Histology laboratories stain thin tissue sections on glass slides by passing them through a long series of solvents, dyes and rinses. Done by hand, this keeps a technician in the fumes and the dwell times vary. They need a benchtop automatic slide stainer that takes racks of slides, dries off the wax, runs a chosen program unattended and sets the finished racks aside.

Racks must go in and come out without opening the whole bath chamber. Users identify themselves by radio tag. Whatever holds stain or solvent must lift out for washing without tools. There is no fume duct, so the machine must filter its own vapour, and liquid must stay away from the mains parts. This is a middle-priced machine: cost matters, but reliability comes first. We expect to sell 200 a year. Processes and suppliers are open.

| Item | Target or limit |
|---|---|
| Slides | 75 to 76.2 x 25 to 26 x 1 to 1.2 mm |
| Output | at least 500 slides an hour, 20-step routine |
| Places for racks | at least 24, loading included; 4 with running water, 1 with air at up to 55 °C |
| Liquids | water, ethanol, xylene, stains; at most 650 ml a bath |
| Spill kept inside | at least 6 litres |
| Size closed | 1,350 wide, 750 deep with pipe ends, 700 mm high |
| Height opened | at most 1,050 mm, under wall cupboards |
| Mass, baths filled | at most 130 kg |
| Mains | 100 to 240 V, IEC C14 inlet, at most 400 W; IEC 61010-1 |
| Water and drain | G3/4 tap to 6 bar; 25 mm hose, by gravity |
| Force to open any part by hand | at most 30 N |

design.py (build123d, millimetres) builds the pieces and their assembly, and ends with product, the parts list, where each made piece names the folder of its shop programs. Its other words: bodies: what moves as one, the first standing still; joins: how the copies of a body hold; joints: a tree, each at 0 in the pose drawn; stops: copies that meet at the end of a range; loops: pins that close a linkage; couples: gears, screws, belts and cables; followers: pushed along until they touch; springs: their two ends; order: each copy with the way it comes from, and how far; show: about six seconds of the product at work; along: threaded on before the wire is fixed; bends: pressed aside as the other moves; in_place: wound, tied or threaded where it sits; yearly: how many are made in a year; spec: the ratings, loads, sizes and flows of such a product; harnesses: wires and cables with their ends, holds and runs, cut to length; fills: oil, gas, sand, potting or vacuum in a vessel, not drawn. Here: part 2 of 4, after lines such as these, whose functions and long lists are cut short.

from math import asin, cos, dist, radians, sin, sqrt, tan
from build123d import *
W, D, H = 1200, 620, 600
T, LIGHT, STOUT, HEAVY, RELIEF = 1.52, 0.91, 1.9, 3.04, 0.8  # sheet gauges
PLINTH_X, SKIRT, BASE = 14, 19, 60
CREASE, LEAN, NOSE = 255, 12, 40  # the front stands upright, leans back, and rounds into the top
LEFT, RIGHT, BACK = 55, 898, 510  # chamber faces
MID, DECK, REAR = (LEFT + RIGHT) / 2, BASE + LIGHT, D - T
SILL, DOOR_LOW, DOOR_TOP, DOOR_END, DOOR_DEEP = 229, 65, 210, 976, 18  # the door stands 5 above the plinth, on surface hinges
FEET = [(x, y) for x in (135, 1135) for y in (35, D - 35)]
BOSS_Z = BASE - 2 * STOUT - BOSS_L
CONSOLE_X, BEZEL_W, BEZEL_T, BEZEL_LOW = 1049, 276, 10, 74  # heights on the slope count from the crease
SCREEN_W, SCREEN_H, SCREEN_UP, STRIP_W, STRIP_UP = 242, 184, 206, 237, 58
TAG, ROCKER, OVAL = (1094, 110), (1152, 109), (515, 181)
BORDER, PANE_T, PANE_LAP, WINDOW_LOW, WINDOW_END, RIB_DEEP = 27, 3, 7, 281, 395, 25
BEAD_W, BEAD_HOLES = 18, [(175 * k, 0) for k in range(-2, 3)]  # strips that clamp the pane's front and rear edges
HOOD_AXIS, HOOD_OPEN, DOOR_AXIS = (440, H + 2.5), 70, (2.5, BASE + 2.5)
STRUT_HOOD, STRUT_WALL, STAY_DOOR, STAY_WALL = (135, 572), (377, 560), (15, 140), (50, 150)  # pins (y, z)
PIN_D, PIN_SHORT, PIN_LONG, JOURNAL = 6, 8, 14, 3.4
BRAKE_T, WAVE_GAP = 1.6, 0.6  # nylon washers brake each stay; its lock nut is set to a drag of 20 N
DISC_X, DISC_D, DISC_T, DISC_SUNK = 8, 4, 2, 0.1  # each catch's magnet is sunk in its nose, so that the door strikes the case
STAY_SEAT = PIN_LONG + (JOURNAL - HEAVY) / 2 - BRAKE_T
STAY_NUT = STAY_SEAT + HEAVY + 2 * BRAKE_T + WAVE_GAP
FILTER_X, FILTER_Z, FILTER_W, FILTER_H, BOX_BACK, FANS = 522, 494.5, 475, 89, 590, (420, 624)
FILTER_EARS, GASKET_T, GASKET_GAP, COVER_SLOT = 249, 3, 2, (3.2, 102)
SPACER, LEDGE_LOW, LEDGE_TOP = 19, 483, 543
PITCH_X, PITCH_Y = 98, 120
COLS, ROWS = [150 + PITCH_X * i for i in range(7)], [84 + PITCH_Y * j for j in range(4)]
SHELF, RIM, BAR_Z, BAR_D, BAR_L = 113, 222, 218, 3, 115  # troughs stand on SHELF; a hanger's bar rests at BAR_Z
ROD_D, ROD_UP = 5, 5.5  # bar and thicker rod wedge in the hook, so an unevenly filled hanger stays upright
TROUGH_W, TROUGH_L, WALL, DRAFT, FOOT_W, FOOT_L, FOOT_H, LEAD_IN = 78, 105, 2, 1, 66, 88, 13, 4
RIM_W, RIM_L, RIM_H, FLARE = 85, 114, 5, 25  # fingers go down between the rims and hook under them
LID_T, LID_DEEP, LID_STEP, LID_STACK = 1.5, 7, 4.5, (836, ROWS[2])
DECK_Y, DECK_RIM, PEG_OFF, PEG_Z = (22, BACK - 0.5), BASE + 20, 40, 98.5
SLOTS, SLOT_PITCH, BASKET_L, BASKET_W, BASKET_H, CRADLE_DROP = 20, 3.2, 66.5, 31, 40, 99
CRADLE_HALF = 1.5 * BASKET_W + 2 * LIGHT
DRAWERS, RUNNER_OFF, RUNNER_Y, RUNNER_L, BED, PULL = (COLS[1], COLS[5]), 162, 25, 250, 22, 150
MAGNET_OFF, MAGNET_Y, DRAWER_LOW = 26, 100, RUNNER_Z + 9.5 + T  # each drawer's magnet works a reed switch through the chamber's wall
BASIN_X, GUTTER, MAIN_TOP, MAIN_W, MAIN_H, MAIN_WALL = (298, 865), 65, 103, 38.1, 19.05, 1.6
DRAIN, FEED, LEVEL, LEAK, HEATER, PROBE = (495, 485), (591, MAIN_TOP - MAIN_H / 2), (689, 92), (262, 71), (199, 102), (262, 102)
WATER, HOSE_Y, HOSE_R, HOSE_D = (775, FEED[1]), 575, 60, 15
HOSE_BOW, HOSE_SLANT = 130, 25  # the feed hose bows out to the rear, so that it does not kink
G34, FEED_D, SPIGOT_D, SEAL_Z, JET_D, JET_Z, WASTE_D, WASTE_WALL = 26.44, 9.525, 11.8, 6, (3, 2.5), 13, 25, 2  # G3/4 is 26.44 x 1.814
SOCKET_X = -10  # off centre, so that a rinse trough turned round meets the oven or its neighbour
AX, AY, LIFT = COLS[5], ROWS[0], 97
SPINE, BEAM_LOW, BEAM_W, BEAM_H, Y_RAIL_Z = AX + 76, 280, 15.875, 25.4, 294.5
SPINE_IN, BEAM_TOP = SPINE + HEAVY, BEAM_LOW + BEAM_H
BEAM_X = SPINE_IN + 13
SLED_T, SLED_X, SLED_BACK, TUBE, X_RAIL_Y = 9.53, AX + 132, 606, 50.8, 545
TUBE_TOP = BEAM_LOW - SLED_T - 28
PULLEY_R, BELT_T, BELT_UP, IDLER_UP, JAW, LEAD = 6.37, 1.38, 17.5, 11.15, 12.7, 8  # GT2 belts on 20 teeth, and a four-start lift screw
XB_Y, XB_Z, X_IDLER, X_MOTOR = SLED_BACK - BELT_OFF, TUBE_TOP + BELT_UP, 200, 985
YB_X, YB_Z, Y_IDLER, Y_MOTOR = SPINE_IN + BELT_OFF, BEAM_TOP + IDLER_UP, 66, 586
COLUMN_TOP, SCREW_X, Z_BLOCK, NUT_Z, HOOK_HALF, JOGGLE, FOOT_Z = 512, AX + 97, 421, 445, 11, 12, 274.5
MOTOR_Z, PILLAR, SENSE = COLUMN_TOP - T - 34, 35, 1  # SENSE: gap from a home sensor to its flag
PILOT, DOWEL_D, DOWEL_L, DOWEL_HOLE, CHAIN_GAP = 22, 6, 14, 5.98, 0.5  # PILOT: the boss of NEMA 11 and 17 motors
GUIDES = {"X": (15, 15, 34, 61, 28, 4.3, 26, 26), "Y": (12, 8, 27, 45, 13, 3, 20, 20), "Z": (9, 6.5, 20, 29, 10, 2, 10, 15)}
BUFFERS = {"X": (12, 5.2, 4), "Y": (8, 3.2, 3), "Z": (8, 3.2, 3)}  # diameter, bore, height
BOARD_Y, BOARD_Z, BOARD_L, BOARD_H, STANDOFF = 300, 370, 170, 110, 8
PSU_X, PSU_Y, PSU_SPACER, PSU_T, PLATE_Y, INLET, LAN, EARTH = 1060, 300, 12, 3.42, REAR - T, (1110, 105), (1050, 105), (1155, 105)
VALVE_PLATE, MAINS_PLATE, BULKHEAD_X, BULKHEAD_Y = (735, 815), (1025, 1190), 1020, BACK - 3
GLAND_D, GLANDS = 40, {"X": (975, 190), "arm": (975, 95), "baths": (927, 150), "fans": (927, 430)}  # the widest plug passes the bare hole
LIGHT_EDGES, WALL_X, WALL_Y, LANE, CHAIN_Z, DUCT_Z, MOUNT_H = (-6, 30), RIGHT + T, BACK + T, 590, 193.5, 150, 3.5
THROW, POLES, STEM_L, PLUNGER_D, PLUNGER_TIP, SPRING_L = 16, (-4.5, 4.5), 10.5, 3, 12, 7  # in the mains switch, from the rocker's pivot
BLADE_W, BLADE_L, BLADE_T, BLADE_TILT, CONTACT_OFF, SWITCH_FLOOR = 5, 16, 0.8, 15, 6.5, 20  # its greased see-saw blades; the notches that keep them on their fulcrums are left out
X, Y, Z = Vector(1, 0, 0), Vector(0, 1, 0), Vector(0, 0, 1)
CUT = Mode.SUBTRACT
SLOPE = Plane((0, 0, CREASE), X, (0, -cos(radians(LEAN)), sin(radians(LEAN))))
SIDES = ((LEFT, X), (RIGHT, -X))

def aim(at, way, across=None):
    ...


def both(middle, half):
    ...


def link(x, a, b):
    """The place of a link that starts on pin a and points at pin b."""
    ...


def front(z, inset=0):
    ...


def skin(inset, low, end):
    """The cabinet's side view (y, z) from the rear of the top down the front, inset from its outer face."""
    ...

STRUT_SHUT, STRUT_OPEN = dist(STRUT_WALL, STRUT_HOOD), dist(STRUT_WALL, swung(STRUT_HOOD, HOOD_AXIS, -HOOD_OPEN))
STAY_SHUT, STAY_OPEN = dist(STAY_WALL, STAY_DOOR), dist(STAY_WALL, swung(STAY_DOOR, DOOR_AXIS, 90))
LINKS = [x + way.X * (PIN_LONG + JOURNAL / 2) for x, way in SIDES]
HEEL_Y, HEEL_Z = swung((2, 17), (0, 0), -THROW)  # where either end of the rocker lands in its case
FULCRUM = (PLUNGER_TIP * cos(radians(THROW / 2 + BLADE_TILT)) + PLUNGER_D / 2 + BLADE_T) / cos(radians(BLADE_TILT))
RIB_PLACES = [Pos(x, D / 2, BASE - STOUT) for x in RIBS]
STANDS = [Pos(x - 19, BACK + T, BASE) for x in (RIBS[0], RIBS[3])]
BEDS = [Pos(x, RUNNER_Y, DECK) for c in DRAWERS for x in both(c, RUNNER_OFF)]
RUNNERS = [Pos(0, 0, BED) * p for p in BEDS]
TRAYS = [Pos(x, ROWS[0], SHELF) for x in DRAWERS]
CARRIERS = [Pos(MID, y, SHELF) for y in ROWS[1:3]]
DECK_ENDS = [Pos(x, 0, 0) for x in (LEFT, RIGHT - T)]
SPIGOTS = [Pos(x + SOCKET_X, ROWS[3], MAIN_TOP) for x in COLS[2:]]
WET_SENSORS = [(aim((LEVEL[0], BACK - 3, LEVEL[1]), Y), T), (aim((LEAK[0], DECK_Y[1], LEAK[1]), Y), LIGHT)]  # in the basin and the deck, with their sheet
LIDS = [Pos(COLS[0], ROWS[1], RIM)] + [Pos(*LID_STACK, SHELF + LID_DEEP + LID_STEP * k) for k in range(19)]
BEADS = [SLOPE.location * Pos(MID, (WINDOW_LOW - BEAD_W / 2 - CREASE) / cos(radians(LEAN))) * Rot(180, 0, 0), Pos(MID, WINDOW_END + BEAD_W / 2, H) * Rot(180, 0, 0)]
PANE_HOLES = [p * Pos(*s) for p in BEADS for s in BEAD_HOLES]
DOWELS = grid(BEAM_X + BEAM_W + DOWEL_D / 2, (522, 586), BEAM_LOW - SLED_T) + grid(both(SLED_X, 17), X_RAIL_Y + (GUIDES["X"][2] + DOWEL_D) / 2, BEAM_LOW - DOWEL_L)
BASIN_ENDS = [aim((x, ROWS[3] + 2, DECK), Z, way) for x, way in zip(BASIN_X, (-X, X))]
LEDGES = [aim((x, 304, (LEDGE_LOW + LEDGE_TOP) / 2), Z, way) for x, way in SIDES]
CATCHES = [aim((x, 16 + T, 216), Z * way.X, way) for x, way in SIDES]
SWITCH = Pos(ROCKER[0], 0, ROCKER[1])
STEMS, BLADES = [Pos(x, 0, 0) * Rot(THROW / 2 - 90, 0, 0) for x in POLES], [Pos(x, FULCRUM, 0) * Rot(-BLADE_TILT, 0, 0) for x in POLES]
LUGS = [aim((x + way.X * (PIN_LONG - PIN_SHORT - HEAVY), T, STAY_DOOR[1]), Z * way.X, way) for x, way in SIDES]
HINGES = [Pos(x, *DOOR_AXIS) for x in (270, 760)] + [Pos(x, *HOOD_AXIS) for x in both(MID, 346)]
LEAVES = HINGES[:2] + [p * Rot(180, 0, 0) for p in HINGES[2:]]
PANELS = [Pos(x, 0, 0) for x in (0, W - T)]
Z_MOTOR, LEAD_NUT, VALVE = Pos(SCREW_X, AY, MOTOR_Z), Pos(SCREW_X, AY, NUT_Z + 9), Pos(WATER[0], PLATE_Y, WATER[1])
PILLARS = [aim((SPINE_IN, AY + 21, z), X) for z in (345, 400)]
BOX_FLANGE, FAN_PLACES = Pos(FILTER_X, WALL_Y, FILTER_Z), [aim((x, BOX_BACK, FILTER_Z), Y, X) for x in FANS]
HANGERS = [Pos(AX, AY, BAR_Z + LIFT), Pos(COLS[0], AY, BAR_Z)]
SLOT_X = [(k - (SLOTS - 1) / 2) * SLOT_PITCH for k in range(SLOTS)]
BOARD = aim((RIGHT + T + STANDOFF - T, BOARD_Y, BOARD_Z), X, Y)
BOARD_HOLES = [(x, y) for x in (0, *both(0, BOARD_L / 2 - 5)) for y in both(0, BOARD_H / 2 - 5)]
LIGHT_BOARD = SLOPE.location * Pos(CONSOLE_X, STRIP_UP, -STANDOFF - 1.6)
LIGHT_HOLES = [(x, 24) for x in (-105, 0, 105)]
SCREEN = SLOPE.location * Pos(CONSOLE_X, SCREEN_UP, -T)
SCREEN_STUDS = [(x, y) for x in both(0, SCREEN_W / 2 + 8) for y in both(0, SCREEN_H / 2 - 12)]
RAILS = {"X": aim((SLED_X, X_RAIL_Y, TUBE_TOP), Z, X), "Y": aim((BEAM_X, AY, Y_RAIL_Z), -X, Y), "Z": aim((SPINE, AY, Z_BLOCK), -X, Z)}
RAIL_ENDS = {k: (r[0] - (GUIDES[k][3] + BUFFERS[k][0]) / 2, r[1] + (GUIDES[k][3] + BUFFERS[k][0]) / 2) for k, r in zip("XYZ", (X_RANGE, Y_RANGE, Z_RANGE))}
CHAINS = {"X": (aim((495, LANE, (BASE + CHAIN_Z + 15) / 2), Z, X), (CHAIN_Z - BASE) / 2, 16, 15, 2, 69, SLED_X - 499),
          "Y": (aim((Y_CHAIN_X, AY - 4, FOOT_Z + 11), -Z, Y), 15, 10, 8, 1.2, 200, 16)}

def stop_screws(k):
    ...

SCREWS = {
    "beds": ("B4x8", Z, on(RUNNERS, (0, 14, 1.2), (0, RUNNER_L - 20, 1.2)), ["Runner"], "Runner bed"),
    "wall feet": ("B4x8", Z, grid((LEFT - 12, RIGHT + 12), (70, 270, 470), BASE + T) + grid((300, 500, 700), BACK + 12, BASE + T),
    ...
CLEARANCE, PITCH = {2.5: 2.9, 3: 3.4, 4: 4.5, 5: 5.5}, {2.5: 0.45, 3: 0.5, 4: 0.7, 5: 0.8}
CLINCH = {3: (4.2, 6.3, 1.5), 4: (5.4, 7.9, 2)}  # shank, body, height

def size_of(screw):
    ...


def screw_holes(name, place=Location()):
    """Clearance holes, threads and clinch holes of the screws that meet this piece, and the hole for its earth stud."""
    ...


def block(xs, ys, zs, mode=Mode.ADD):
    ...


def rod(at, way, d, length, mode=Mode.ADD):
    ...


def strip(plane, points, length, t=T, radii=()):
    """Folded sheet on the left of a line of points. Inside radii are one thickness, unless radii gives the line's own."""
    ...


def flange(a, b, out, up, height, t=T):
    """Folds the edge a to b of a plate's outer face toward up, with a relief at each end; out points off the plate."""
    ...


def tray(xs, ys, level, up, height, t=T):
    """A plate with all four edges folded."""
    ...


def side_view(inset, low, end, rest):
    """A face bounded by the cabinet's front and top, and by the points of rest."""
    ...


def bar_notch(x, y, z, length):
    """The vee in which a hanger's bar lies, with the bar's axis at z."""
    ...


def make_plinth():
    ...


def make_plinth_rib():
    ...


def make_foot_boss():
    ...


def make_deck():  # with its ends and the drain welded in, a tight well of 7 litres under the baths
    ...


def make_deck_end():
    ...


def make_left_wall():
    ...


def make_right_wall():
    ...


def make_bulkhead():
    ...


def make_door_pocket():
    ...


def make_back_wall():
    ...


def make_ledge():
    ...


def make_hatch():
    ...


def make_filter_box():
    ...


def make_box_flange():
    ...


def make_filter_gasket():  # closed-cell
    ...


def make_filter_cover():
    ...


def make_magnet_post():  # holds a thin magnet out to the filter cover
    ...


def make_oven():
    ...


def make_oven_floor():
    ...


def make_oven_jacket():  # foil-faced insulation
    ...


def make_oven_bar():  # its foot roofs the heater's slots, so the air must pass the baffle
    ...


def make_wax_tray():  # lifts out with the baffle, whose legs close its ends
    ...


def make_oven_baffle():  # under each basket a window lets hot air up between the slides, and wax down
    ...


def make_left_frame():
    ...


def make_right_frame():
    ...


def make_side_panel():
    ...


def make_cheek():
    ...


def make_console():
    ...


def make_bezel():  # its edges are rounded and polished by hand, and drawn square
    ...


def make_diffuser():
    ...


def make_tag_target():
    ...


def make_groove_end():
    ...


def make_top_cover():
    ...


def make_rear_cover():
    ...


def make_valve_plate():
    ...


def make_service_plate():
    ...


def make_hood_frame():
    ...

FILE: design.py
def make_pane():
    x = LEFT + 1 + BORDER - PANE_LAP
    with BuildPart() as p:
        strip(Plane.YZ.offset(x), skin(T, WINDOW_LOW - BEAD_W, WINDOW_END + BEAD_W), 2 * (MID - x), PANE_T, [NOSE - T])
        add([place * Solid.make_cylinder(3, 2 * PANE_T) for place in PANE_HOLES], mode=CUT)  # wide, for its growth with heat
    return p.part


def make_pane_bead():
    with BuildPart() as p:
        with BuildSketch(Plane.XY.offset(T + PANE_T)):
            RectangleRounded(780, BEAD_W, 2)
            with Locations(*BEAD_HOLES):
                Circle(1.8, mode=CUT)
        extrude(amount=T)
    return p.part


def make_hood_rail():
    with BuildPart() as p:
        strip(Plane.YZ.offset(111), [(0, SILL + 2), (0, CREASE), (front(WINDOW_LOW), WINDOW_LOW)], 2 * (MID - 111), LIGHT, [2 * T])
    return p.part


def make_hood_rib():
    inset, low, end, heel = T + RIB_DEEP, SILL + 5, HOOD_AXIS[0] - 6, LEDGE_TOP + 3
    with BuildPart() as p:
        with BuildSketch(Plane.YZ):
            add(side_view(T, low, end, [(inset, low), (inset, CREASE), (front(heel, inset), heel), (130, heel), (165, H - inset), (end, H - inset)]))
            with Locations(STRUT_HOOD):
                Circle(PIN_D / 2 + 0.1, mode=CUT)
        extrude(amount=HEAVY / 2, both=True)
    return p.part


def make_door():
    with BuildPart() as p:
        block((LEFT + 1, DOOR_END - 0.5), (0, T), (DOOR_LOW, DOOR_TOP))
        flange((LEFT + 1, 0, DOOR_LOW), (DOOR_END - 0.5, 0, DOOR_LOW), -Z, Y, DOOR_DEEP)
        for x, out in ((LEFT + 1, -X), (DOOR_END - 0.5, X)):
            flange((x, 0, DOOR_LOW), (x, 0, DOOR_TOP), out, Y, DOOR_DEEP)
        for seat in SCREWS["door hinges"][2]:
            rod(seat, Z, 6.5, 10, CUT)  # way in for the hinge screws
        screw_holes("Door")
    return p.part


def make_grip_strip():  # the finger groove; its steel is what the catches pull on
    with BuildPart() as p:
        strip(Plane.YZ.offset(LEFT + 4.5), [(16, SILL - 4.5), (16, DOOR_TOP - 14), (T, DOOR_TOP - 14), (T, DOOR_TOP - 32)], DOOR_END - LEFT - 8.5)
    return p.part


def make_oval():
    with BuildPart() as p:
        with BuildSketch(Plane.XZ):
            SlotOverall(98, 23)
            with GridLocations(66, 1, 2, 1), GridLocations(6, 5.5, 3, 3):
                Circle(1.25, mode=CUT)
        extrude(amount=1.5)
    return p.part


def make_door_lug():
    with BuildPart() as p:
        strip(Plane.XY.offset(-12), [(0, 22.5), (0, 0), (25, 0)], 24, HEAVY)
        rod((0, STAY_DOOR[0] - T, 0), X, PIN_D + 0.2, HEAVY, CUT)
    return p.part


def make_stay():
    with BuildPart() as p:
        with BuildSketch():
            SlotCenterPoint((STAY_OPEN / 2 + 1, 0), (0, 0), 14)
            Circle(PIN_D / 2 + 0.15, mode=CUT)
            SlotCenterPoint(((STAY_SHUT - 8 + STAY_OPEN - 0.15) / 2, 0), (STAY_SHUT - 8, 0), PIN_D + 0.3, mode=CUT)
        extrude(amount=HEAVY / 2, both=True)
    return p.part


def pin_profile(collar):
    """Half section (r, z): spigot, collar, journal, groove for a DIN 6799 5 clip. The long pin's flange spreads its load over the wall."""
    r, groove = PIN_D / 2, collar + JOURNAL
    foot = [(12.5, 0), (12.5, 2), (4.5, 2)] if collar == PIN_LONG else [(4.5, 0)]
    return [(r, -T), (r, 0), *foot, (4.5, collar), (r, collar), (r, groove), (2.5, groove), (2.5, groove + 0.75), (r, groove + 0.75), (r, groove + 2.5)]


def turned(profile, bore=0):
    with BuildPart() as p:
        with BuildSketch(Plane.XZ):
            Polygon((bore / 2, profile[0][1]), *profile, (bore / 2, profile[-1][1]), align=None)
        revolve(axis=Axis.Z)
    return p.part


def make_short_pin():
    return turned(pin_profile(PIN_SHORT))


def make_long_pin():
    return turned(pin_profile(PIN_LONG))


STAY_PIN = pin_profile(PIN_LONG)[:4] + [(6, 2), (6, STAY_SEAT), (PIN_D / 2, STAY_SEAT), (PIN_D / 2, STAY_NUT - 2), (2.3, STAY_NUT - 2), (2.3, STAY_NUT),
                                       (PIN_D / 2, STAY_NUT), (PIN_D / 2, STAY_NUT + 8), (2.3, STAY_NUT + 8.7)]


def make_stay_pin():
    return turned(STAY_PIN)


# ---- Baths

def seats(xs):
    """Openings that locate the troughs' feet."""
    with BuildSketch() as s, Locations(*[(x, 0) for x in xs]):
        RectangleRounded(FOOT_W + 1, FOOT_L + 1, 3)
    add([Solid.extrude(f, -Z * T) for f in s.sketch.faces()], mode=CUT)


def make_carrier():  # lifts off its pegs, so that the deck can be wiped
    half, top = MID - LEFT - T - 0.5, PEG_Z + 3.5 - SHELF
    with BuildPart() as p:
        tray(both(0, half), both(0, PITCH_Y / 2 - 1), 0, -Z, 19)
        seats([x - MID for x in COLS])
        with BuildSketch(Plane.YZ), Locations(*[(y, top) for y in both(0, PEG_OFF)]):
            Polygon((3.7, 0), (-3.7, 0), (-3.7, -4.5), (-7, -9), (7, -9), (3.7, -4.5), align=None)
        extrude(amount=half, both=True, mode=CUT)
    return p.part


def make_drawer():
    half, tip, low, edge = 1.5 * PITCH_X, RUNNER_OFF + 12, DRAWER_LOW - SHELF, PITCH_Y / 2 - 1
    with BuildPart() as p:
        strip(Plane.XZ.offset(-edge), [(tip, low), (half, low), (half, 0), (-half, 0), (-half, low), (-tip, low)], 2 * edge)
        for out in (-Y, Y):
            flange((8 - half, edge * out.Y, 0), (half - 8, edge * out.Y, 0), out, -Z, 16)  # these carry the troughs; the front one is the pull
        seats([-PITCH_X, 0, PITCH_X])
        screw_holes("Drawer", TRAYS[0])
    return p.part


def make_magnet_arm():  # takes the right drawer's magnet out to the wall
    with BuildPart() as p:
        block((DRAWERS[1] + RUNNER_OFF - 10, RIGHT - MAGNET_OFF + 5), both(MAGNET_Y, 10), (DRAWER_LOW, DRAWER_LOW + T))
    return p.part


def make_runner_bed():
    with BuildPart() as p:
        strip(Plane.XZ.offset(-RUNNER_L), [(15, 0), (15, BED), (-15, BED), (-15, 0)], RUNNER_L)
        screw_holes("Runner bed", BEDS[0])
    return p.part


def make_basin():  # its floor falls to a gutter at the rear
    y0, y1 = ROWS[3] - 57, BACK - 3
    with BuildPart() as p:
        strip(Plane.YZ.offset(BASIN_X[0]), [(y0, SHELF - 1), (y0, GUTTER + 7), (460, GUTTER), (y1, GUTTER), (y1, SHELF - 1)], BASIN_X[1] - BASIN_X[0])
        rod((*DRAIN, GUTTER), Z, 28.2, T, CUT)
        for (x, z), d in ((FEED, FEED_D + 0.2), (LEVEL, 8.4)):
            rod((x, y1, z), -Y, d, T, CUT)
    return p.part


def make_basin_end():
    with BuildPart() as p:
        strip(Plane.XZ.offset(-61.5), [(0, SHELF - 1 - DECK), (0, 0), (22, 0)], 123)
    return p.part


def make_manifold():
    with BuildPart() as p:
        block(BASIN_X, both(ROWS[3], MAIN_W / 2), both(FEED[1], MAIN_H / 2))
        block(BASIN_X, both(ROWS[3], MAIN_W / 2 - MAIN_WALL), both(FEED[1], MAIN_H / 2 - MAIN_WALL), CUT)
        for place in SPIGOTS:
            rod(place.position, -Z, 8.1, MAIN_WALL, CUT)
        rod((FEED[0], ROWS[3] + MAIN_W / 2, FEED[1]), -Y, 9.6, MAIN_WALL, CUT)
    return p.part


def make_feed_pipe():
    return turned([(FEED_D / 2, 0), (FEED_D / 2, 80)], FEED_D - 2)


SPIGOT = [(4, -2), (4, 0), (SPIGOT_D / 2, 0), (SPIGOT_D / 2, SEAL_Z - 1), (4.75, SEAL_Z - 1), (4.75, SEAL_Z + 1), (SPIGOT_D / 2, SEAL_Z + 1),
          (SPIGOT_D / 2, 14.5), (SPIGOT_D / 2 - 1, 15.5)]
DRAIN_TAIL = [(G34 / 2 - 1, -22), (G34 / 2, -21), (G34 / 2, -11), (11.8, -11), (11.8, -7), (14, -7), (14, 0)]


def make_spigot():  # four wide ports spread the water over the trough's floor, so gently that it stays in the basin if the trough is off
    with BuildPart() as p:
        add(turned(SPIGOT))
        rod((0, 0, -2), Z, 4, 15.4, CUT)
        add(Pos(0, 0, 13.4) * Solid.make_cone(2, 0, 1.2), mode=CUT)
        for way, d in zip((Y, X), JET_D):
            rod(Z * JET_Z - way * 10, way, d, 20, CUT)
    return p.part


def make_drain():
    return turned(DRAIN_TAIL, 19)


def make_drain_pipe():  # takes the waste hose behind the plinth
    return ring(WASTE_D, WASTE_D - 2 * WASTE_WALL, 150)


def trough_room():
    with BuildPart() as p:
        with BuildSketch(Plane.XY.offset(WALL)):
            RectangleRounded(TROUGH_W - 2 * WALL, TROUGH_L - 2 * WALL, 3)
        extrude(amount=RIM - SHELF - WALL, taper=-DRAFT)
        fillet(p.edges().group_by(Axis.Z)[0], 1.5)
    return p.part


def funnel(top, depth, play=0):
    """The flared mouth that leads a hanger into a trough, and centres its lid."""
    with BuildPart() as p:
        with BuildSketch(Plane.XY.offset(top)):
            RectangleRounded(TROUGH_W + 4 - 2 * play, TROUGH_L + 4 - 2 * play, 7 - play)
        extrude(amount=-depth, taper=FLARE)
    return p.part


def trough_foot():
    """Four crossed ribs, whose sloping ends find the seat."""
    with BuildPart() as p:
        for z, less in ((0, 0), (-5, 0.1), (-FOOT_H, LEAD_IN)):
            with BuildSketch(Plane.XY.offset(z)):
                Rectangle(FOOT_W - 2 * less, FOOT_L - 2 * less)
        loft(ruled=True)
        for xs in ((-40, -24.8), (-23.2, 23.2), (24.8, 40)):
            for ys in ((-50, -34.8), (-33.2, 33.2), (34.8, 50)):
                with BuildSketch(), Locations((xs[0], ys[0])):
                    Rectangle(xs[1] - xs[0], ys[1] - ys[0], align=Align.MIN)
        extrude(amount=-FOOT_H - 1, taper=-0.6, mode=CUT)
    return p.part


def make_trough():
    high = RIM - SHELF
    with BuildPart() as p:
        with BuildSketch():
            RectangleRounded(TROUGH_W, TROUGH_L, 3 + WALL)
        extrude(amount=high, taper=-DRAFT)
        with BuildSketch(Plane.XY.offset(high - RIM_H)):
            RectangleRounded(RIM_W, RIM_L, 8)
        extrude(amount=RIM_H, taper=DRAFT)
        add(trough_foot())
        add(trough_room(), mode=CUT)
        add(funnel(high, RIM_H + 1), mode=CUT)
        bar_notch(0, 0, BAR_Z - SHELF, PITCH_Y)
    return p.part


def lid_room():
    rise = LID_T / sin(radians(FLARE))
    return funnel(rise, rise + LID_DEEP - LID_T, 0.2)


def make_lid():  # its dish shuts both vee notches, and nests in the next lid
    with BuildPart() as p:
        with BuildSketch():
            RectangleRounded(RIM_W + 3, RIM_L, 8)
        extrude(amount=LID_T, taper=DRAFT)
        with BuildSketch(), GridLocations(RIM_W + 1.2, 1, 2, 1):
            Rectangle(1.2, 80)  # the next lid of a stack lies on these ribs
        extrude(amount=LID_STEP, taper=DRAFT)
        add(funnel(0, LID_DEEP, 0.2))
        add(lid_room(), mode=CUT)
    return p.part


def overflow():
    """The weir faces right, where the basin runs on past the last trough."""
    with BuildPart() as p:
        with BuildSketch(Plane.YZ), Locations((28, RIM - SHELF)):
            Trapezoid(34, 30, 80, align=(Align.CENTER, Align.MIN), rotation=180)
        extrude(amount=PITCH_X / 2)
    return p.part


def make_rinse_trough():
    drop = SHELF - MAIN_TOP
    with BuildPart() as p:
        add(make_trough())
        block(both(0, FOOT_W), both(0, MAIN_W / 2 + 0.3), (-FOOT_H, -drop), CUT)  # straddles the manifold
        with BuildSketch(), Locations((SOCKET_X, 0)):
            Circle(7.8)
        extrude(amount=2 - drop, taper=DRAFT)
        with Locations((SOCKET_X, 0, 2 - drop)), Locations(Rot(180, 0, 0)):
            CounterSinkHole(6, 6.6, drop + 1, 60)  # socket for the spigot's O-ring
        rod((12, 27, 0), Z, 2.5, WALL, CUT)  # it runs empty here when the water stops
        add(overflow(), mode=CUT)
    return p.part


def basket_room():
    """Twenty slide slots (1.5 to 2.2 wide, 26.5 to 27.2 between bottoms) on a common well."""
    with BuildPart() as p:
        with BuildSketch(Plane.XY.offset(WALL)), Locations(*[(x, 0) for x in SLOT_X]):
            Rectangle(1.52, 26.5)
        extrude(amount=BASKET_H - WALL, taper=-0.5)
        with BuildSketch():
            Rectangle(2 * SLOT_X[-1] + 1.485, 19)
        extrude(amount=BASKET_H, taper=-0.5)
    return p.part


def make_basket():
    with BuildPart() as p:
        with BuildSketch(Plane.XY.offset(BASKET_H)):
            RectangleRounded(BASKET_L, BASKET_W, 2)
        extrude(amount=-BASKET_H, taper=0.5)
        add(basket_room(), mode=CUT)
    return p.part


def make_cradle():
    with BuildPart() as p:
        tray(both(0, BASKET_L / 2 + 2 * LIGHT), both(0, CRADLE_HALF), -CRADLE_DROP, Z, 14, LIGHT)
        with BuildSketch(Plane.XY.offset(-CRADLE_DROP)), GridLocations(1, BASKET_W - 1, 1, 3):
            RectangleRounded(BASKET_L - 10.5, 20, 4)
        extrude(amount=LIGHT, mode=CUT)
    return p.part


def make_hanger_strap():
    with BuildPart() as p:
        with BuildSketch(Plane.XZ):
            Polygon((-14, 4 - CRADLE_DROP), (14, 4 - CRADLE_DROP), (14, 14 - CRADLE_DROP), (4.5, 0), (4.5, ROD_UP), (-4.5, ROD_UP), (-4.5, 0), (-14, 14 - CRADLE_DROP), align=None)
            Circle(BAR_D / 2 + 0.1, mode=CUT)
            with Locations((0, ROD_UP)):
                Circle(ROD_D / 2 + 0.05, mode=CUT)
        extrude(amount=LIGHT / 2, both=True)
    return p.part


def make_hanger_bar():
    with BuildPart() as p:
        rod((0, -BAR_L / 2, 0), Y, BAR_D, BAR_L)
    return p.part


def make_hanger_rod():
    with BuildPart() as p:
        rod((0, -50, ROD_UP), Y, ROD_D, 100)
    return p.part


# ---- Arm

def make_stand():
    deep, high = 59, TUBE_TOP - TUBE - BASE
    with BuildPart() as p:
        block((0, HEAVY), (0, deep), (0, high))
        flange((0, 0, 0), (0, 0, high), -Y, X, 30, HEAVY)
        for z, out in ((0, -Z), (high, Z)):
            flange((0, 0, z), (0, deep, z), out, X, 30, HEAVY)
        rod((0, 30, DUCT_Z - BASE), X, 20, HEAVY, CUT)  # for a grommet
        screw_holes("Stand", STANDS[0])
    return p.part


def make_x_beam():
    with BuildPart() as p:
        block((100, 960), both(X_RAIL_Y, TUBE / 2), (TUBE_TOP - TUBE, TUBE_TOP))
        block((100, 960), both(X_RAIL_Y, TUBE / 2 - 4.76), (TUBE_TOP - TUBE + 4.76, TUBE_TOP - 4.76), CUT)
        screw_holes("X beam")
    return p.part


def make_motor_plate():
    with BuildPart() as p:
        with BuildSketch(Plane.XY.offset(TUBE_TOP)):
            Polygon((928, 522), (965, 522), (X_MOTOR + 23, 560), (X_MOTOR + 23, 610), (950, 610), (928, 570), align=None)
            with Locations((X_MOTOR, XB_Y)):
                Circle(PILOT / 2 + 0.25, mode=CUT)
        extrude(amount=HEAVY)
        screw_holes("Motor plate")
    return p.part


def make_idler_plate():  # slid along its slots to tension the belt
    with BuildPart() as p:
        with BuildSketch(Plane.XY.offset(TUBE_TOP)):
            with Locations((X_IDLER, 560)):
                RectangleRounded(32, 78, 4)
            with Locations(*[(X_IDLER, y) for y in both(X_RAIL_Y, 14)]):
                SlotOverall(12, 4.8, mode=CUT)
        extrude(amount=BELT_UP - IDLER_UP)
        screw_holes("Idler plate")
    return p.part


def make_sled():
    with BuildPart() as p:
        block((BEAM_X - 2, SLED_X + 32), (515.5, SLED_BACK), (BEAM_LOW - SLED_T, BEAM_LOW))
        for at in DOWELS:
            rod(at, Z, DOWEL_HOLE, DOWEL_L, CUT)
        screw_holes("Sled")
    return p.part


def make_motor_stand():  # slid along its slots to tension the belt
    top = YB_Z + BELT_UP
    with BuildPart() as p:
        strip(Plane.XZ.offset(-SLED_BACK - 1), [(SLED_X + 22, BEAM_LOW + HEAVY), (SLED_X - 1, BEAM_LOW + HEAVY), (SLED_X - 1, top), (YB_X - 22, top)], 42, HEAVY)
        rod((YB_X, Y_MOTOR, top), -Z, PILOT + 0.5, HEAVY, CUT)
        with BuildSketch(Plane.XY.offset(BEAM_LOW)), Locations(*[(s.X, s.Y) for s in SCREWS["motor stand"][2]]):
            SlotOverall(11, 4.8, rotation=90)
        extrude(amount=HEAVY, mode=CUT)
        screw_holes("Motor stand")
    return p.part


def make_chain_bracket():
    with BuildPart() as p:
        strip(Plane.YZ.offset(SLED_X - 22), [(572.5, CHAIN_Z - HEAVY), (SLED_BACK + HEAVY, CHAIN_Z - HEAVY), (SLED_BACK + HEAVY, BEAM_LOW)], 34, HEAVY)
        screw_holes("Chain bracket")
    return p.part


def belt_clamp(start, thickness, hole):
    with BuildPart() as p:
        with BuildSketch(Plane.XY.offset(start)):
            Rectangle(16, 16.5)
            with GridLocations(1, 10, 1, 2):
                Circle(hole / 2, mode=CUT)
        extrude(amount=thickness)
    return p.part


def make_belt_jaw():
    return belt_clamp(0, JAW, CLEARANCE[3])


def make_belt_cap():
    return belt_clamp(JAW + BELT_T, HEAVY, 3)


def make_y_beam():
    with BuildPart() as p:
        block((BEAM_X, BEAM_X + BEAM_W), (49, SLED_BACK), (BEAM_LOW, BEAM_TOP))
        screw_holes("Y beam")
    return p.part


def make_beam_cover():
    x, y, low, top = AX + 133, 46, BEAM_LOW - SPACER - T, 327.5
    with BuildPart() as p:
        block((x - T, x), (y, BACK - 3), (low, top))
        flange((x, y, low), (x, y, top), -Y, -X, 75)
        for z, out in ((low, -Z), (top, Z)):
            flange((x, y, z), (x, BACK - 3, z), out, -X, 50)
        screw_holes("Beam cover")
    return p.part


def make_spine():
    with BuildPart() as p:
        strip(Plane.XZ.offset(-AY - 27), [(SCREW_X + 16, MOTOR_Z), (SPINE, MOTOR_Z), (SPINE, FOOT_Z), (AX + 130, FOOT_Z)], 43, HEAVY)
        for ys in ((AY - 16, AY - 10.5), (AY + 10.5, AY + 15)):
            block((SPINE, SPINE_IN), ys, (326, MOTOR_Z - 9.5), CUT)  # the hook plates pass here
        block((SPINE, SPINE_IN), (AY + 22, AY + 27), both(455, 3), CUT)  # for the sensor's lead
        block((BEAM_X + BEAM_W - 1, AX + 130), (AY - 16, AY), (FOOT_Z, FOOT_Z + HEAVY), CUT)  # the chain curls up here
        rod((SCREW_X, AY, MOTOR_Z), -Z, PILOT + 0.5, HEAVY, CUT)
        add([place * Pos(0, 0, -HEAVY) * Solid.make_cylinder(1.5, HEAVY) for place in PILLARS], mode=CUT)
        screw_holes("Spine")
    return p.part


def make_z_carriage():
    with BuildPart() as p:
        block((SPINE - 17.5, SPINE - 10), both(AY, HOOK_HALF), both(Z_BLOCK, 15.5))
        screw_holes("Z carriage")
    return p.part


def make_nut_block():
    with BuildPart() as p:
        block(both(SCREW_X, 11), both(AY, HOOK_HALF), both(NUT_Z, 6))
        rod((SCREW_X, AY, NUT_Z - 6), Z, 8.1, 12, CUT)
        screw_holes("Nut block")
    return p.part


def hook(side):
    """A plate joggled outward, so that the two fingers straddle the load of an outer basket."""
    wedge = asin((ROD_D - BAR_D) / 2 / ROD_UP)
    jaw = [((BAR_D / 2 + z * sin(wedge)) / cos(wedge), z) for z in (-2.5, ROD_UP)] + [(3.5, 6.4)]
    nut, riser, screw, wide = NUT_Z - BAR_Z - LIFT, SPINE - AX - 9, SCREW_X - AX, HOOK_HALF + JOGGLE
    with BuildPart() as p:
        strip(Plane.XY.offset(-10), [(x, y * side) for x, y in ((-10, wide), (29, wide), (29 + JOGGLE, HOOK_HALF), (120, HOOK_HALF))][::side], 160, HEAVY)
        with BuildSketch(Plane.XZ):
            Polygon(*jaw[::-1], *[(-x, z) for x, z in jaw], (-6, 6.4), (-6, -6), (19, -6), (19, 36), (riser, 36), (riser, nut - 6), (screw + 11, nut - 6),
                    (screw + 11, nut + 4.5), (riser - 15, nut + 4.5), (riser - 15, 48), (12, 48), (12, 6.4), align=None)
            with Locations((screw, nut + 5)):
                Rectangle(15, 10)  # flag for the home sensor
        extrude(amount=2 * wide, both=True, mode=Mode.INTERSECT)
        screw_holes("Hook", HANGERS[0])
    return p.part


def make_front_hook():
    return hook(-1)


def make_rear_hook():
    return hook(1)


def make_column_cover():
    x, y0, y1, low = SPINE_IN + PILLAR + T, AY - 19, AY + 30, 329
    with BuildPart() as p:
        block((x - T, x), (y0, y1), (low, COLUMN_TOP))
        flange((x, y0, COLUMN_TOP), (x, y1, COLUMN_TOP), Z, -X, 54)
        flange((x, y0, low), (x, y0, COLUMN_TOP), -Y, -X, 54)
        flange((x, y1, low), (x, y1, COLUMN_TOP), Y, -X, 42)
        screw_holes("Column cover")
    return p.part


def make_control_board():
    with BuildPart() as p:
        block(both(0, BOARD_L / 2), both(0, BOARD_H / 2), (0, 1.6))
        with Locations(*BOARD_HOLES):
            Hole(1.6)
    return p.part


def make_light_board():
    with BuildPart() as p:
        block(both(0, STRIP_W / 2), LIGHT_EDGES, (0, 1.6))
        with Locations(*LIGHT_HOLES):
            Hole(1.6)
    return p.part


# ---- Bought units, by their outsides

def unit(*shapes, less=(), holes=()):
    """Blocks (xs, ys, zs) and rounds (at, way, d, length), less others, less the holes of screws."""
    with BuildPart() as p:
        for group, mode in ((shapes, Mode.ADD), (less, CUT)):
            for shape in group:
                (block if len(shape) == 3 else rod)(*shape, mode=mode)
        if holes:
            screw_holes(*holes)
    return p.part


def make_screw(screw):
    d, length = size_of(screw)
    if screw[0] == "K":
        return turned([(d / 2, -length), (d / 2, 0), (2 * d, 0), (2 * d, 3.5)])
    if screw[0] == "C":
        head, key = [({2.5: 4.5, 3: 5.5, 4: 7, 5: 8.5}[d] / 2, z) for z in (0, d)], {2.5: 2, 3: 2.5, 4: 3, 5: 4}[d]
    else:
        head, key = [(0.95 * d, 0), (0.87 * d, 0.22 * d), (0.45 * d, 0.55 * d)], {3: 2, 4: 2.5}[d]
    with BuildPart() as p:
        add(turned([(d / 2, -length), (d / 2, 0), *head]))
        with BuildSketch(Plane.XY.offset(head[-1][1])):
            RegularPolygon(key / 2, 6, major_radius=False)
        extrude(amount=-0.35 * d, mode=CUT)
    return p.part


def make_nut(d, flats, high):
    with BuildPart() as p:
        with BuildSketch():
            RegularPolygon(flats / 2, 6, major_radius=False)
            Circle(d / 2, mode=CUT)
        extrude(amount=high)
    return p.part


def ring(d, bore, high):
    return turned([(d / 2, 0), (d / 2, high)], bore)


def make_clinch_nut(d):
    shank, body, high = CLINCH[d]
    return turned([(shank / 2, -0.9), (shank / 2, 0), (body / 2, 0), (body / 2, high)], d)


def make_rail(k, cap):  # the holes that take no screw are left out
    w, h = GUIDES[k][:2]
    bores = [((RAILS[k].inverse() * Pos(s)).position, Z, cap, h) for s in SCREWS[k + " rail"][2]]
    return unit(((RAIL_ENDS[k][0] - 5, RAIL_ENDS[k][1] + 5), both(0, w / 2), (0, h)), less=bores, holes=(k + " rail", RAILS[k]))


def make_block(k):
    w, h, wide, long, top, gap = GUIDES[k][:6]
    return unit((both(0, long / 2), both(0, wide / 2), (gap, top)), less=[(both(0, long), both(0, w / 2 + 0.03), (0, h + 0.03))], holes=(k + " block", RAILS[k]))


def make_belt(length):
    with BuildPart() as p:
        with BuildSketch():
            SlotCenterToCenter(length, 2 * PULLEY_R + BELT_T)
            SlotCenterToCenter(length, 2 * PULLEY_R - BELT_T, mode=CUT)
        extrude(amount=3, both=True)
    return p.part


def make_chain(k):
    """An energy chain as one channel bent to a U; its links and outer cross bars are left out."""
    place, r, wide, high, wall, fixed, moving = CHAINS[k]
    with BuildPart() as p:
        for less, mode in ((0, Mode.ADD), (wall, CUT)):
            with BuildSketch(Plane.XZ) as side:
                with BuildLine():
                    Line((fixed, -r - less), (0, -r - less))
                    ThreePointArc((0, -r - less), (-r - less, 0), (0, r + less))
                    Line((0, r + less), (moving, r + less))
                trace(line_width=high)
            extrude(side.sketch, amount=wide / 2 - less, both=True, mode=mode)
        if k == "X":  # the fixed end's bracket: on the floor, or at the beam's side
            block((fixed - 12, fixed), both(0, wide / 2 - wall), (-r, 0), CUT)
            block((fixed - 12, fixed), both(0, wide / 2), (-r - high / 2, wall - r - high / 2))
        else:
            block((fixed - 12, fixed), (-wide / 2 - CHAIN_GAP, wall - wide / 2), (-r, -1))
        screw_holes(k + " chain", place)
    return p.part


def wheel(low, z):
    """A flanged GT2 wheel with its belt at z; the teeth are left plain."""
    r = PULLEY_R - BELT_T / 2
    return [(8, low), (8, z - 3.5), (r, z - 3.5), (r, z + 3.5), (8, z + 3.5), (8, z + 4.25)]


def make_pulley():
    with BuildPart() as p:
        add(turned(wheel(BELT_UP - 11, BELT_UP), 5))
        rod((0, 0, 10), X, 3, 8, CUT)
    return p.part


def make_tie_mount(size):
    return unit((both(0, size / 2), both(0, size / 2), (0, 1.2)), (both(0, 2.8), both(0, 2.5), (0, MOUNT_H)), less=[(both(0, 1.5), both(0, 2.5), (1.2, 2.5))])


def make_grommet(hole, bore, t):
    r = hole / 2
    return turned([(r + 1, -1.5), (r + 1, 0), (r, 0), (r, t), (r + 1, t), (r + 1, t + 1.5)], bore)


def make_strut_tube():
    stroke, mouth = STRUT_OPEN - STRUT_SHUT, STRUT_SHUT - 30
    return unit(((0, 0, -1.5), Z, 13, 3), ((0, 14), (-4, 4), (-1.5, 1.5)), ((13, 0, 0), X, 15, mouth - 13),
                less=[((0, 0, -2), Z, PIN_D + 0.1, 4), ((mouth - stroke - 30, 0, 0), X, 12, stroke + 15), ((mouth - 20, 0, 0), X, 6.1, 20)])


def make_strut_rod():
    length = 30 + 15 + STRUT_OPEN - STRUT_SHUT
    return unit(((0, 0, -1.5), Z, 13, 3), ((0, 12), (-3, 3), (-1.5, 1.5)), ((11, 0, 0), X, 6, length - 11), ((length, 0, 0), X, 11.9, 8),
                less=[((0, 0, -2), Z, PIN_D + 0.1, 4)])


def make_touch_panel():
    with BuildPart() as p:
        with BuildSketch():
            RectangleRounded(SCREEN_W, SCREEN_H, 4)
        extrude(amount=T + BEZEL_T - 1)
        with BuildSketch():
            RectangleRounded(SCREEN_W + 28, SCREEN_H + 8, 4)
            with Locations(*SCREEN_STUDS):
                Circle(1.7, mode=CUT)
        extrude(amount=-2)
        block(both(0, SCREEN_W / 2 - 2), both(0, SCREEN_H / 2 - 2), (-30, -2))
    return p.part


def make_switch():
    rest = FULCRUM + CONTACT_OFF * tan(radians(BLADE_TILT))
    with BuildPart() as p:
        add(unit(((-12.5, 12.5), (-2, 0), (-23, 23)), ((-11, 11), (0, 22), (-21, 21)), ((-11.6, 11.6), (T, 4), (-6, 6)),
                 less=[((-9, 9), (-2, HEEL_Y), (-19, 19)), ((-9, 9), (0, SWITCH_FLOOR), (-12, 12)), ((-10, 0, 0), X, 3.1, 20)]))
        for x in POLES:  # each blade's contact, fulcrum and rest
            with BuildSketch(Plane.YZ.offset(x)):
                for y, z in ((rest, -CONTACT_OFF), (FULCRUM, 0), (rest, CONTACT_OFF)):
                    Polygon((y, z), (SWITCH_FLOOR, z - 2), (SWITCH_FLOOR, z + 2), align=None)
            extrude(amount=BLADE_W / 2, both=True)
    return p.part


def make_rocker():
    with BuildPart() as p:
        with BuildSketch(Plane.YZ):
            Polygon((2, -17), (HEEL_Y, -HEEL_Z), (2, 17), (-7, 17), (-4, 0), (-3, -17), align=None)
        extrude(amount=8.8, both=True)
        rod((-9.9, 0, 0), X, 3, 19.8)
        for stem in STEMS:
            rod(stem.position, stem.z_axis.direction, PLUNGER_D + 2, STEM_L)
            rod(stem.position, stem.z_axis.direction, PLUNGER_D + 0.1, STEM_L, CUT)
    return p.part


def make_plunger():  # its spring presses it on the blade, which tips over as the plunger crosses the fulcrum
    with BuildPart() as p:
        rod(Z * SPRING_L, Z, PLUNGER_D, PLUNGER_TIP - SPRING_L + PLUNGER_D / 2)
        fillet(p.edges().sort_by(Axis.Z)[-1], PLUNGER_D / 2)
    return p.part

def make_filter():
    half = FILTER_W / 2
    with BuildPart() as p:
        block(both(0, half - 3), (-GASKET_GAP, 53), both(0, FILTER_H / 2 - 0.5))
        block(both(0, FILTER_EARS + 6), (-GASKET_GAP - 2, -GASKET_GAP), both(0, FILTER_H / 2 + 6))
        block(both(0, half - 6), (-GASKET_GAP - 2, 8), both(0, FILTER_H / 2 - 3.5), CUT)
        for s in (-1, 1):
            rod((s * FILTER_EARS, 0, 0), -Y, 10, GASKET_GAP)  # sets the gasket's squeeze
            block(both(s * 150, 1.5), (-9, 8), both(0, 15))  # pull tab
        screw_holes("Filter", Pos(FILTER_X, BACK, FILTER_Z))
    return p.part


HOSE_WAY = [(FEED[0], BACK + 10), (FEED[0], HOSE_Y + HOSE_BOW * tan(radians(HOSE_SLANT))), (FEED[0] + HOSE_BOW, HOSE_Y), (WATER[0] - 18, HOSE_Y)]


def make_feed_hose():
    with BuildPart() as p:
        with BuildLine(Plane.XY.offset(FEED[1])):
            FilletPolyline(*HOSE_WAY, radius=HOSE_R)
        with BuildSketch(Plane((*HOSE_WAY[0], FEED[1]), z_dir=Y)):
            Circle(HOSE_D / 2)
            Circle(4.5, mode=CUT)
        sweep()
    return p.part


def screws(screw):
    part = make_screw(screw)
    return [aim(seat, way) * part for size, way, seats, *_ in SCREWS.values() if size == screw for seat in seats]


def buffers(k):
    return copies(ring(*BUFFERS[k]), [aim(seat, -SCREWS[k + " rail"][1]) for seat in stop_screws(k)])


def copies(part, places):
    return [place * part for place in places]


PINS_SHORT = [aim((x + way.X * (PIN_LONG - PIN_SHORT), *at), way) for at in (STRUT_HOOD, STAY_DOOR) for x, way in SIDES]
PINS_LONG, STAY_PINS = ([aim((x, *at), way) for x, way in SIDES] for at in (STRUT_WALL, STAY_WALL))
STATIONS = [(x, AY) for x in COLS if x != COLS[3]] + [(x, y) for y in ROWS[1:3] for x in COLS]
O, OUTLET = (0, 0, 0), Y * (HOSE_Y - PLATE_Y)

if __name__ == "__main__":
    assembly = Compound(children=[
        Location() * make_plinth(),  # Plinth-1
        *copies(make_plinth_rib(), RIB_PLACES),  # Plinth rib
        *copies(make_foot_boss(), [Pos(*f, BOSS_Z) for f in FEET]),  # Foot boss
        *copies(turned([(18, 0), (18, 3), (8, 8), (8, 12), (5, 12), (5, 48)]), [Pos(*f, 0) for f in FEET]),  # Foot
        *copies(make_nut(10, 16, 8.4), [Pos(*f, BOSS_Z - 8.4) for f in FEET]),  # Foot nut
        Location() * make_deck(),  # Deck-1
        *copies(make_deck_end(), DECK_ENDS),  # Deck end
        Location() * make_left_wall(),  # Left wall-1
        Location() * make_right_wall(),  # Right wall-1
        Location() * make_bulkhead(),  # Bulkhead-1
        Location() * make_door_pocket(),  # Door pocket-1
        *copies(make_grommet(GLAND_D, 8, T), [aim((x, BULKHEAD_Y, z), Y) for x, z in GLANDS.values()]),  # Slit grommet
        Location() * make_back_wall(),  # Back wall-1
        *copies(make_ledge(), LEDGES),  # Ledge
        *copies(turned([(4.2, -3), (5, 0)]), [aim((x + 5.5 * way.X, 112, LEDGE_TOP), -Z) for x, way in SIDES]),  # Hood buffer
        Location() * make_hatch(),  # Hatch-1
        aim((FILTER_X, BOX_BACK, FILTER_Z), Y, X) * make_filter_box(),  # Filter box-1
        BOX_FLANGE * make_box_flange(),  # Box flange-1
        Pos(FILTER_X, BACK, FILTER_Z) * make_filter(),  # Filter-1
        Pos(FILTER_X, BACK, FILTER_Z) * make_filter_gasket(),  # Filter gasket-1
        Pos(FILTER_X, BACK - 10 - T, FILTER_Z) * make_filter_cover(),  # Filter cover-1
        *copies(make_magnet_post(), [aim((x, BACK, FILTER_Z), -Y) for x in both(FILTER_X, 268)]),  # Magnet post
        *copies(unit((O, Z, 10, 2)), [aim((x, BACK - 8, FILTER_Z), -Y) for x in both(FILTER_X, 268)]),  # Cover magnet
        *copies(unit((O, Z, 10, 10)), [Pos(LEFT + MAGNET_OFF, MAGNET_Y, DRAWER_LOW), Pos(RIGHT - MAGNET_OFF, MAGNET_Y, DRAWER_LOW + T), aim((935, T, 130), Y)]),  # Magnet
        aim((RIGHT - PIN_LONG + PIN_SHORT + HEAVY, 95, 572), X) * unit((O, Z, 10, 2)),  # Hood magnet-1
        *copies(unit((both(0, 40), both(0, 40), (0, 25)), less=[((0, 0, 1), Z, 76, 24), *[((x, y, 0), Z, 22, 1) for x in (-19, 19) for y in (-19, 19)]], holes=("Fan", FAN_PLACES[0])), FAN_PLACES),  # Fan
        Location() * make_oven(),  # Oven-1
        Location() * make_oven_bar(),  # Oven bar-1
        Location() * make_oven_floor(),  # Oven floor-1
        Location() * make_oven_jacket(),  # Oven jacket-1
        Location() * make_oven_baffle(),  # Oven baffle-1
        Location() * make_wax_tray(),  # Wax tray-1
        Location() * unit((both(HEATER[0], 30), (BACK + T, BACK + 60), both(HEATER[1], 16)), (both(HEATER[0], 42), (BACK + T, BACK + T + 2), both(HEATER[1], 10)), holes=("Heater",)),  # Heater-1
        aim((PROBE[0], BACK + T, PROBE[1]), Y) * unit(((0, 0, -14), Z, 2.5, 6), ((0, 0, -8), Z, 4, 8), (O, Z, 8, 6)),  # Probe-1
        aim((PROBE[0], BACK, PROBE[1]), -Y) * make_clinch_nut(4),  # Probe nut-1
        Location() * make_left_frame(),  # Left frame-1
        Location() * make_right_frame(),  # Right frame-1
        *copies(make_side_panel(), PANELS),  # Side panel
        Location() * make_cheek(),  # Cheek-1
        Location() * make_console(),  # Console-1
        Location() * make_bezel(),  # Bezel-1
        SCREEN * make_touch_panel(),  # Touch panel-1
        *copies(unit((O, Z, 3, 10)), [SCREEN * Pos(*s, T) * Rot(180, 0, 0) for s in SCREEN_STUDS]),  # Screen stud
        *copies(make_nut(3, 5.5, 2.4), [SCREEN * Pos(*s, -4.4) for s in SCREEN_STUDS]),  # Screen nut
        SLOPE.location * Pos(CONSOLE_X, STRIP_UP, -T) * make_diffuser(),  # Diffuser-1
        LIGHT_BOARD * make_light_board(),  # Light board-1
        *copies(ring(4.2, 3, STANDOFF), [BOARD * Pos(*h, -STANDOFF) for h in BOARD_HOLES] + [LIGHT_BOARD * Pos(*h, STANDOFF + 1.6) * Rot(180, 0, 0) for h in LIGHT_HOLES]),  # Standoff
        Pos(TAG[0], 0, TAG[1]) * make_tag_target(),  # Tag target-1
        Pos(TAG[0], 0, TAG[1]) * unit(((-16, 16), (0, 12), (-16, 16))),  # Tag reader-1
        SWITCH * make_switch(),  # Switch-1
        SWITCH * make_rocker(),  # Rocker-1
        *copies(make_plunger(), [SWITCH * p for p in STEMS]),  # Plunger
        *copies(ring(2.8, 2, SPRING_L), [SWITCH * p for p in STEMS]),  # Plunger spring
        *copies(unit((both(0, BLADE_W / 2), (-BLADE_T, 0), both(0, BLADE_L / 2))), [SWITCH * p for p in BLADES]),  # Contact blade
        Location() * make_groove_end(),  # Groove end-1
        Location() * make_top_cover(),  # Top cover-1
        Location() * make_rear_cover(),  # Rear cover-1
        Location() * make_service_plate(),  # Service plate-1
        Location() * make_valve_plate(),  # Valve plate-1
        Location() * make_hood_frame(),  # Hood frame-1
        Location() * make_pane(),  # Pane-1
        *copies(make_pane_bead(), BEADS),  # Pane bead
        *copies(unit((O, Z, 3, 12)), PANE_HOLES[:5]),  # Pane stud
        *copies(make_nut(3, 5.5, 4), [p * Pos(0, 0, 2 * T + PANE_T) for p in PANE_HOLES]),  # Pane nut
        Location() * make_hood_rail(),  # Hood rail-1
        *copies(make_hood_rib(), [Pos(x + way.X * (PIN_LONG - PIN_SHORT - HEAVY / 2), 0, 0) for x, way in SIDES]),  # Hood rib
        *copies(make_strut_tube(), [link(x, STRUT_HOOD, STRUT_WALL) for x in LINKS]),  # Strut tube
        *copies(make_strut_rod(), [link(x, STRUT_WALL, STRUT_HOOD) for x in LINKS]),  # Strut rod
        *copies(unit(*[s for x in (-30, 14) for s in (((x, 0, 0), X, 5, 16), ((x, x + 16), (0, 15.5), (-2.5, -1)))], ((-30, 0, 0), X, 2.5, 60), holes=("Hinge", HINGES[0])), HINGES),  # Hinge
        *copies(unit(((-13.8, 0, 0), X, 5, 27.6), ((-13.8, 13.8), (0, 15.5), (1, 2.5)), less=[((-14, 0, 0), X, 2.6, 28)], holes=("Hinge leaf", LEAVES[0])), LEAVES),  # Hinge leaf
        Location() * make_door(),  # Door-1
        Location() * make_grip_strip(),  # Grip strip-1
        Pos(OVAL[0], 0, OVAL[1]) * make_oval(),  # Oval-1
        *copies(make_door_lug(), LUGS),  # Door lug
        *copies(make_stay(), [link(x, STAY_DOOR, STAY_WALL) for x in LINKS]),  # Stay
        *copies(unit(((0, 12), (0, 40), (-7, 7)), less=[(X * DISC_X, Y, DISC_D, DISC_SUNK + DISC_T)], holes=("Catch", CATCHES[0])), CATCHES),  # Catch
        *copies(unit(((DISC_X, DISC_SUNK, 0), Y, DISC_D, DISC_T)), CATCHES),  # Catch magnet
        *copies(make_short_pin(), PINS_SHORT),  # Short pin
        *copies(make_long_pin(), PINS_LONG),  # Long pin
        *copies(make_stay_pin(), STAY_PINS),  # Stay pin
        *copies(ring(12, 6.4, BRAKE_T), [p * Pos(0, 0, STAY_SEAT + z) for p in STAY_PINS for z in (0, BRAKE_T + HEAVY)]),  # Friction washer
        *copies(ring(12, 6.4, WAVE_GAP), [p * Pos(0, 0, STAY_NUT - WAVE_GAP) for p in STAY_PINS]),  # Wave washer
        *copies(make_nut(6, 10, 7), [p * Pos(0, 0, STAY_NUT) for p in STAY_PINS]),  # Stay nut
        *copies(unit((O, Y, 15, 23)), [Pos(x - 70, T, SHELF - 9) for x in DRAWERS]),  # Door buffer
        *copies(unit((O, Z, 11, 0.7), less=[(O, Z, 5, 1), ((0, 6), (-2.05, 2.05), (0, 1))]), [p * Pos(0, 0, c + JOURNAL) for pins, c in ((PINS_SHORT, PIN_SHORT), (PINS_LONG, PIN_LONG)) for p in pins]),  # Clip
        *copies(make_carrier(), CARRIERS),  # Carrier
        *copies(make_runner_bed(), BEDS),  # Runner bed
        *copies(unit(((-13.5, 13.5), (0, RUNNER_L), (0, 8)), less=[((-12.3, 12.3), (2, RUNNER_L - 2), (1.2, 8)), ((-12.3, 12.3), (0, 2), (4.4, 8))], holes=("Runner", RUNNERS[0])), RUNNERS),  # Runner
        *copies(unit(((-12.2, 12.2), (0, RUNNER_L - 2), (4.5, 9.5)), ((-12.2, 12.2), (PULL + 2, PULL + 8), (3.6, 4.5)), less=[((0, y, 4), Z, 9, 6) for y in (14, RUNNER_L - 20)], holes=("Runner slide", RUNNERS[0])), RUNNERS),  # Runner slide
        *copies(make_drawer(), TRAYS),  # Drawer
        Location() * make_magnet_arm(),  # Magnet arm-1
        Location() * make_basin(),  # Basin-1
        *copies(make_basin_end(), BASIN_ENDS),  # Basin end
        Location() * make_manifold(),  # Manifold-1
        *copies(make_spigot(), SPIGOTS),  # Spigot
        *copies(Solid.make_torus(5.5, 0.75), [p * Pos(0, 0, SEAL_Z) for p in SPIGOTS]),  # O-ring
        aim((FEED[0], ROWS[3] + MAIN_W / 2 - 2, FEED[1]), Y) * make_feed_pipe(),  # Feed pipe-1
        Location() * make_feed_hose(),  # Feed hose-1
        *copies(ring(HOSE_D + 0.8, HOSE_D - 0.4, 7), [aim((*at, FEED[1]), way) * Pos(0, 0, 5) for at, way in zip(HOSE_WAY[::3], (Y, -X))]),  # Hose clip
        Pos(*DRAIN, GUTTER + T) * make_drain(),  # Drain-1
        Pos(*DRAIN, 31) * unit(((0, 0, -16), Z, 32, 40), (O, Y, 31, 40), less=[((0, 0, 13.5), Z, G34, 12), ((0, 0, -10), Z, 20, 24), (O, Y, 21, 20), (Y * 20, Y, WASTE_D + 0.1, 20)]),  # Drain elbow-1
        aim((DRAIN[0], DRAIN[1] + 20, 31), Y) * make_drain_pipe(),  # Drain pipe-1
        *copies(unit(((0, 0, -10), Z, 8, 10), (O, Z, 14, 14)), [p for p, _ in WET_SENSORS]),  # Level sensor
        *copies(make_nut(8, 13, 4), [p * Pos(0, 0, -t - 4) for p, t in WET_SENSORS]),  # Sensor nut
        VALVE * unit(((0, -57, 0), Y, 24, 57), ((-31, 31), (-5, 0), (-13, 13)), (O, Y, G34, 19), ((-15, 15), (-48, -18), (8, 44)), (OUTLET, -X, 10, 38), less=[(OUTLET, -X, 7, 38), (OUTLET - Y * 5, Y, 7.5, 70)], holes=("Valve", VALVE)),  # Valve-1
        VALVE * unit(((0, 8, 0), Y, 32, 16), ((0, 24, 0), Y, 13, 22), less=[((0, 8, 0), Y, G34, 11), ((0, 8, 0), Y, 9, 38)]),  # Hose tail-1
        *copies(make_trough(), [Pos(*s, SHELF) for s in STATIONS]),  # Trough
        *copies(make_lid(), LIDS),  # Lid
        *copies(make_rinse_trough(), [Pos(x, ROWS[3], SHELF) for x in COLS[2:]]),  # Rinse trough
        *copies(make_cradle(), HANGERS),  # Cradle
        *copies(make_hanger_strap(), [p * Pos(0, y, 0) for p in HANGERS for y in both(0, CRADLE_HALF + LIGHT / 2)]),  # Hanger strap
        *copies(make_hanger_bar(), HANGERS),  # Hanger bar
        *copies(make_hanger_rod(), HANGERS),  # Hanger rod
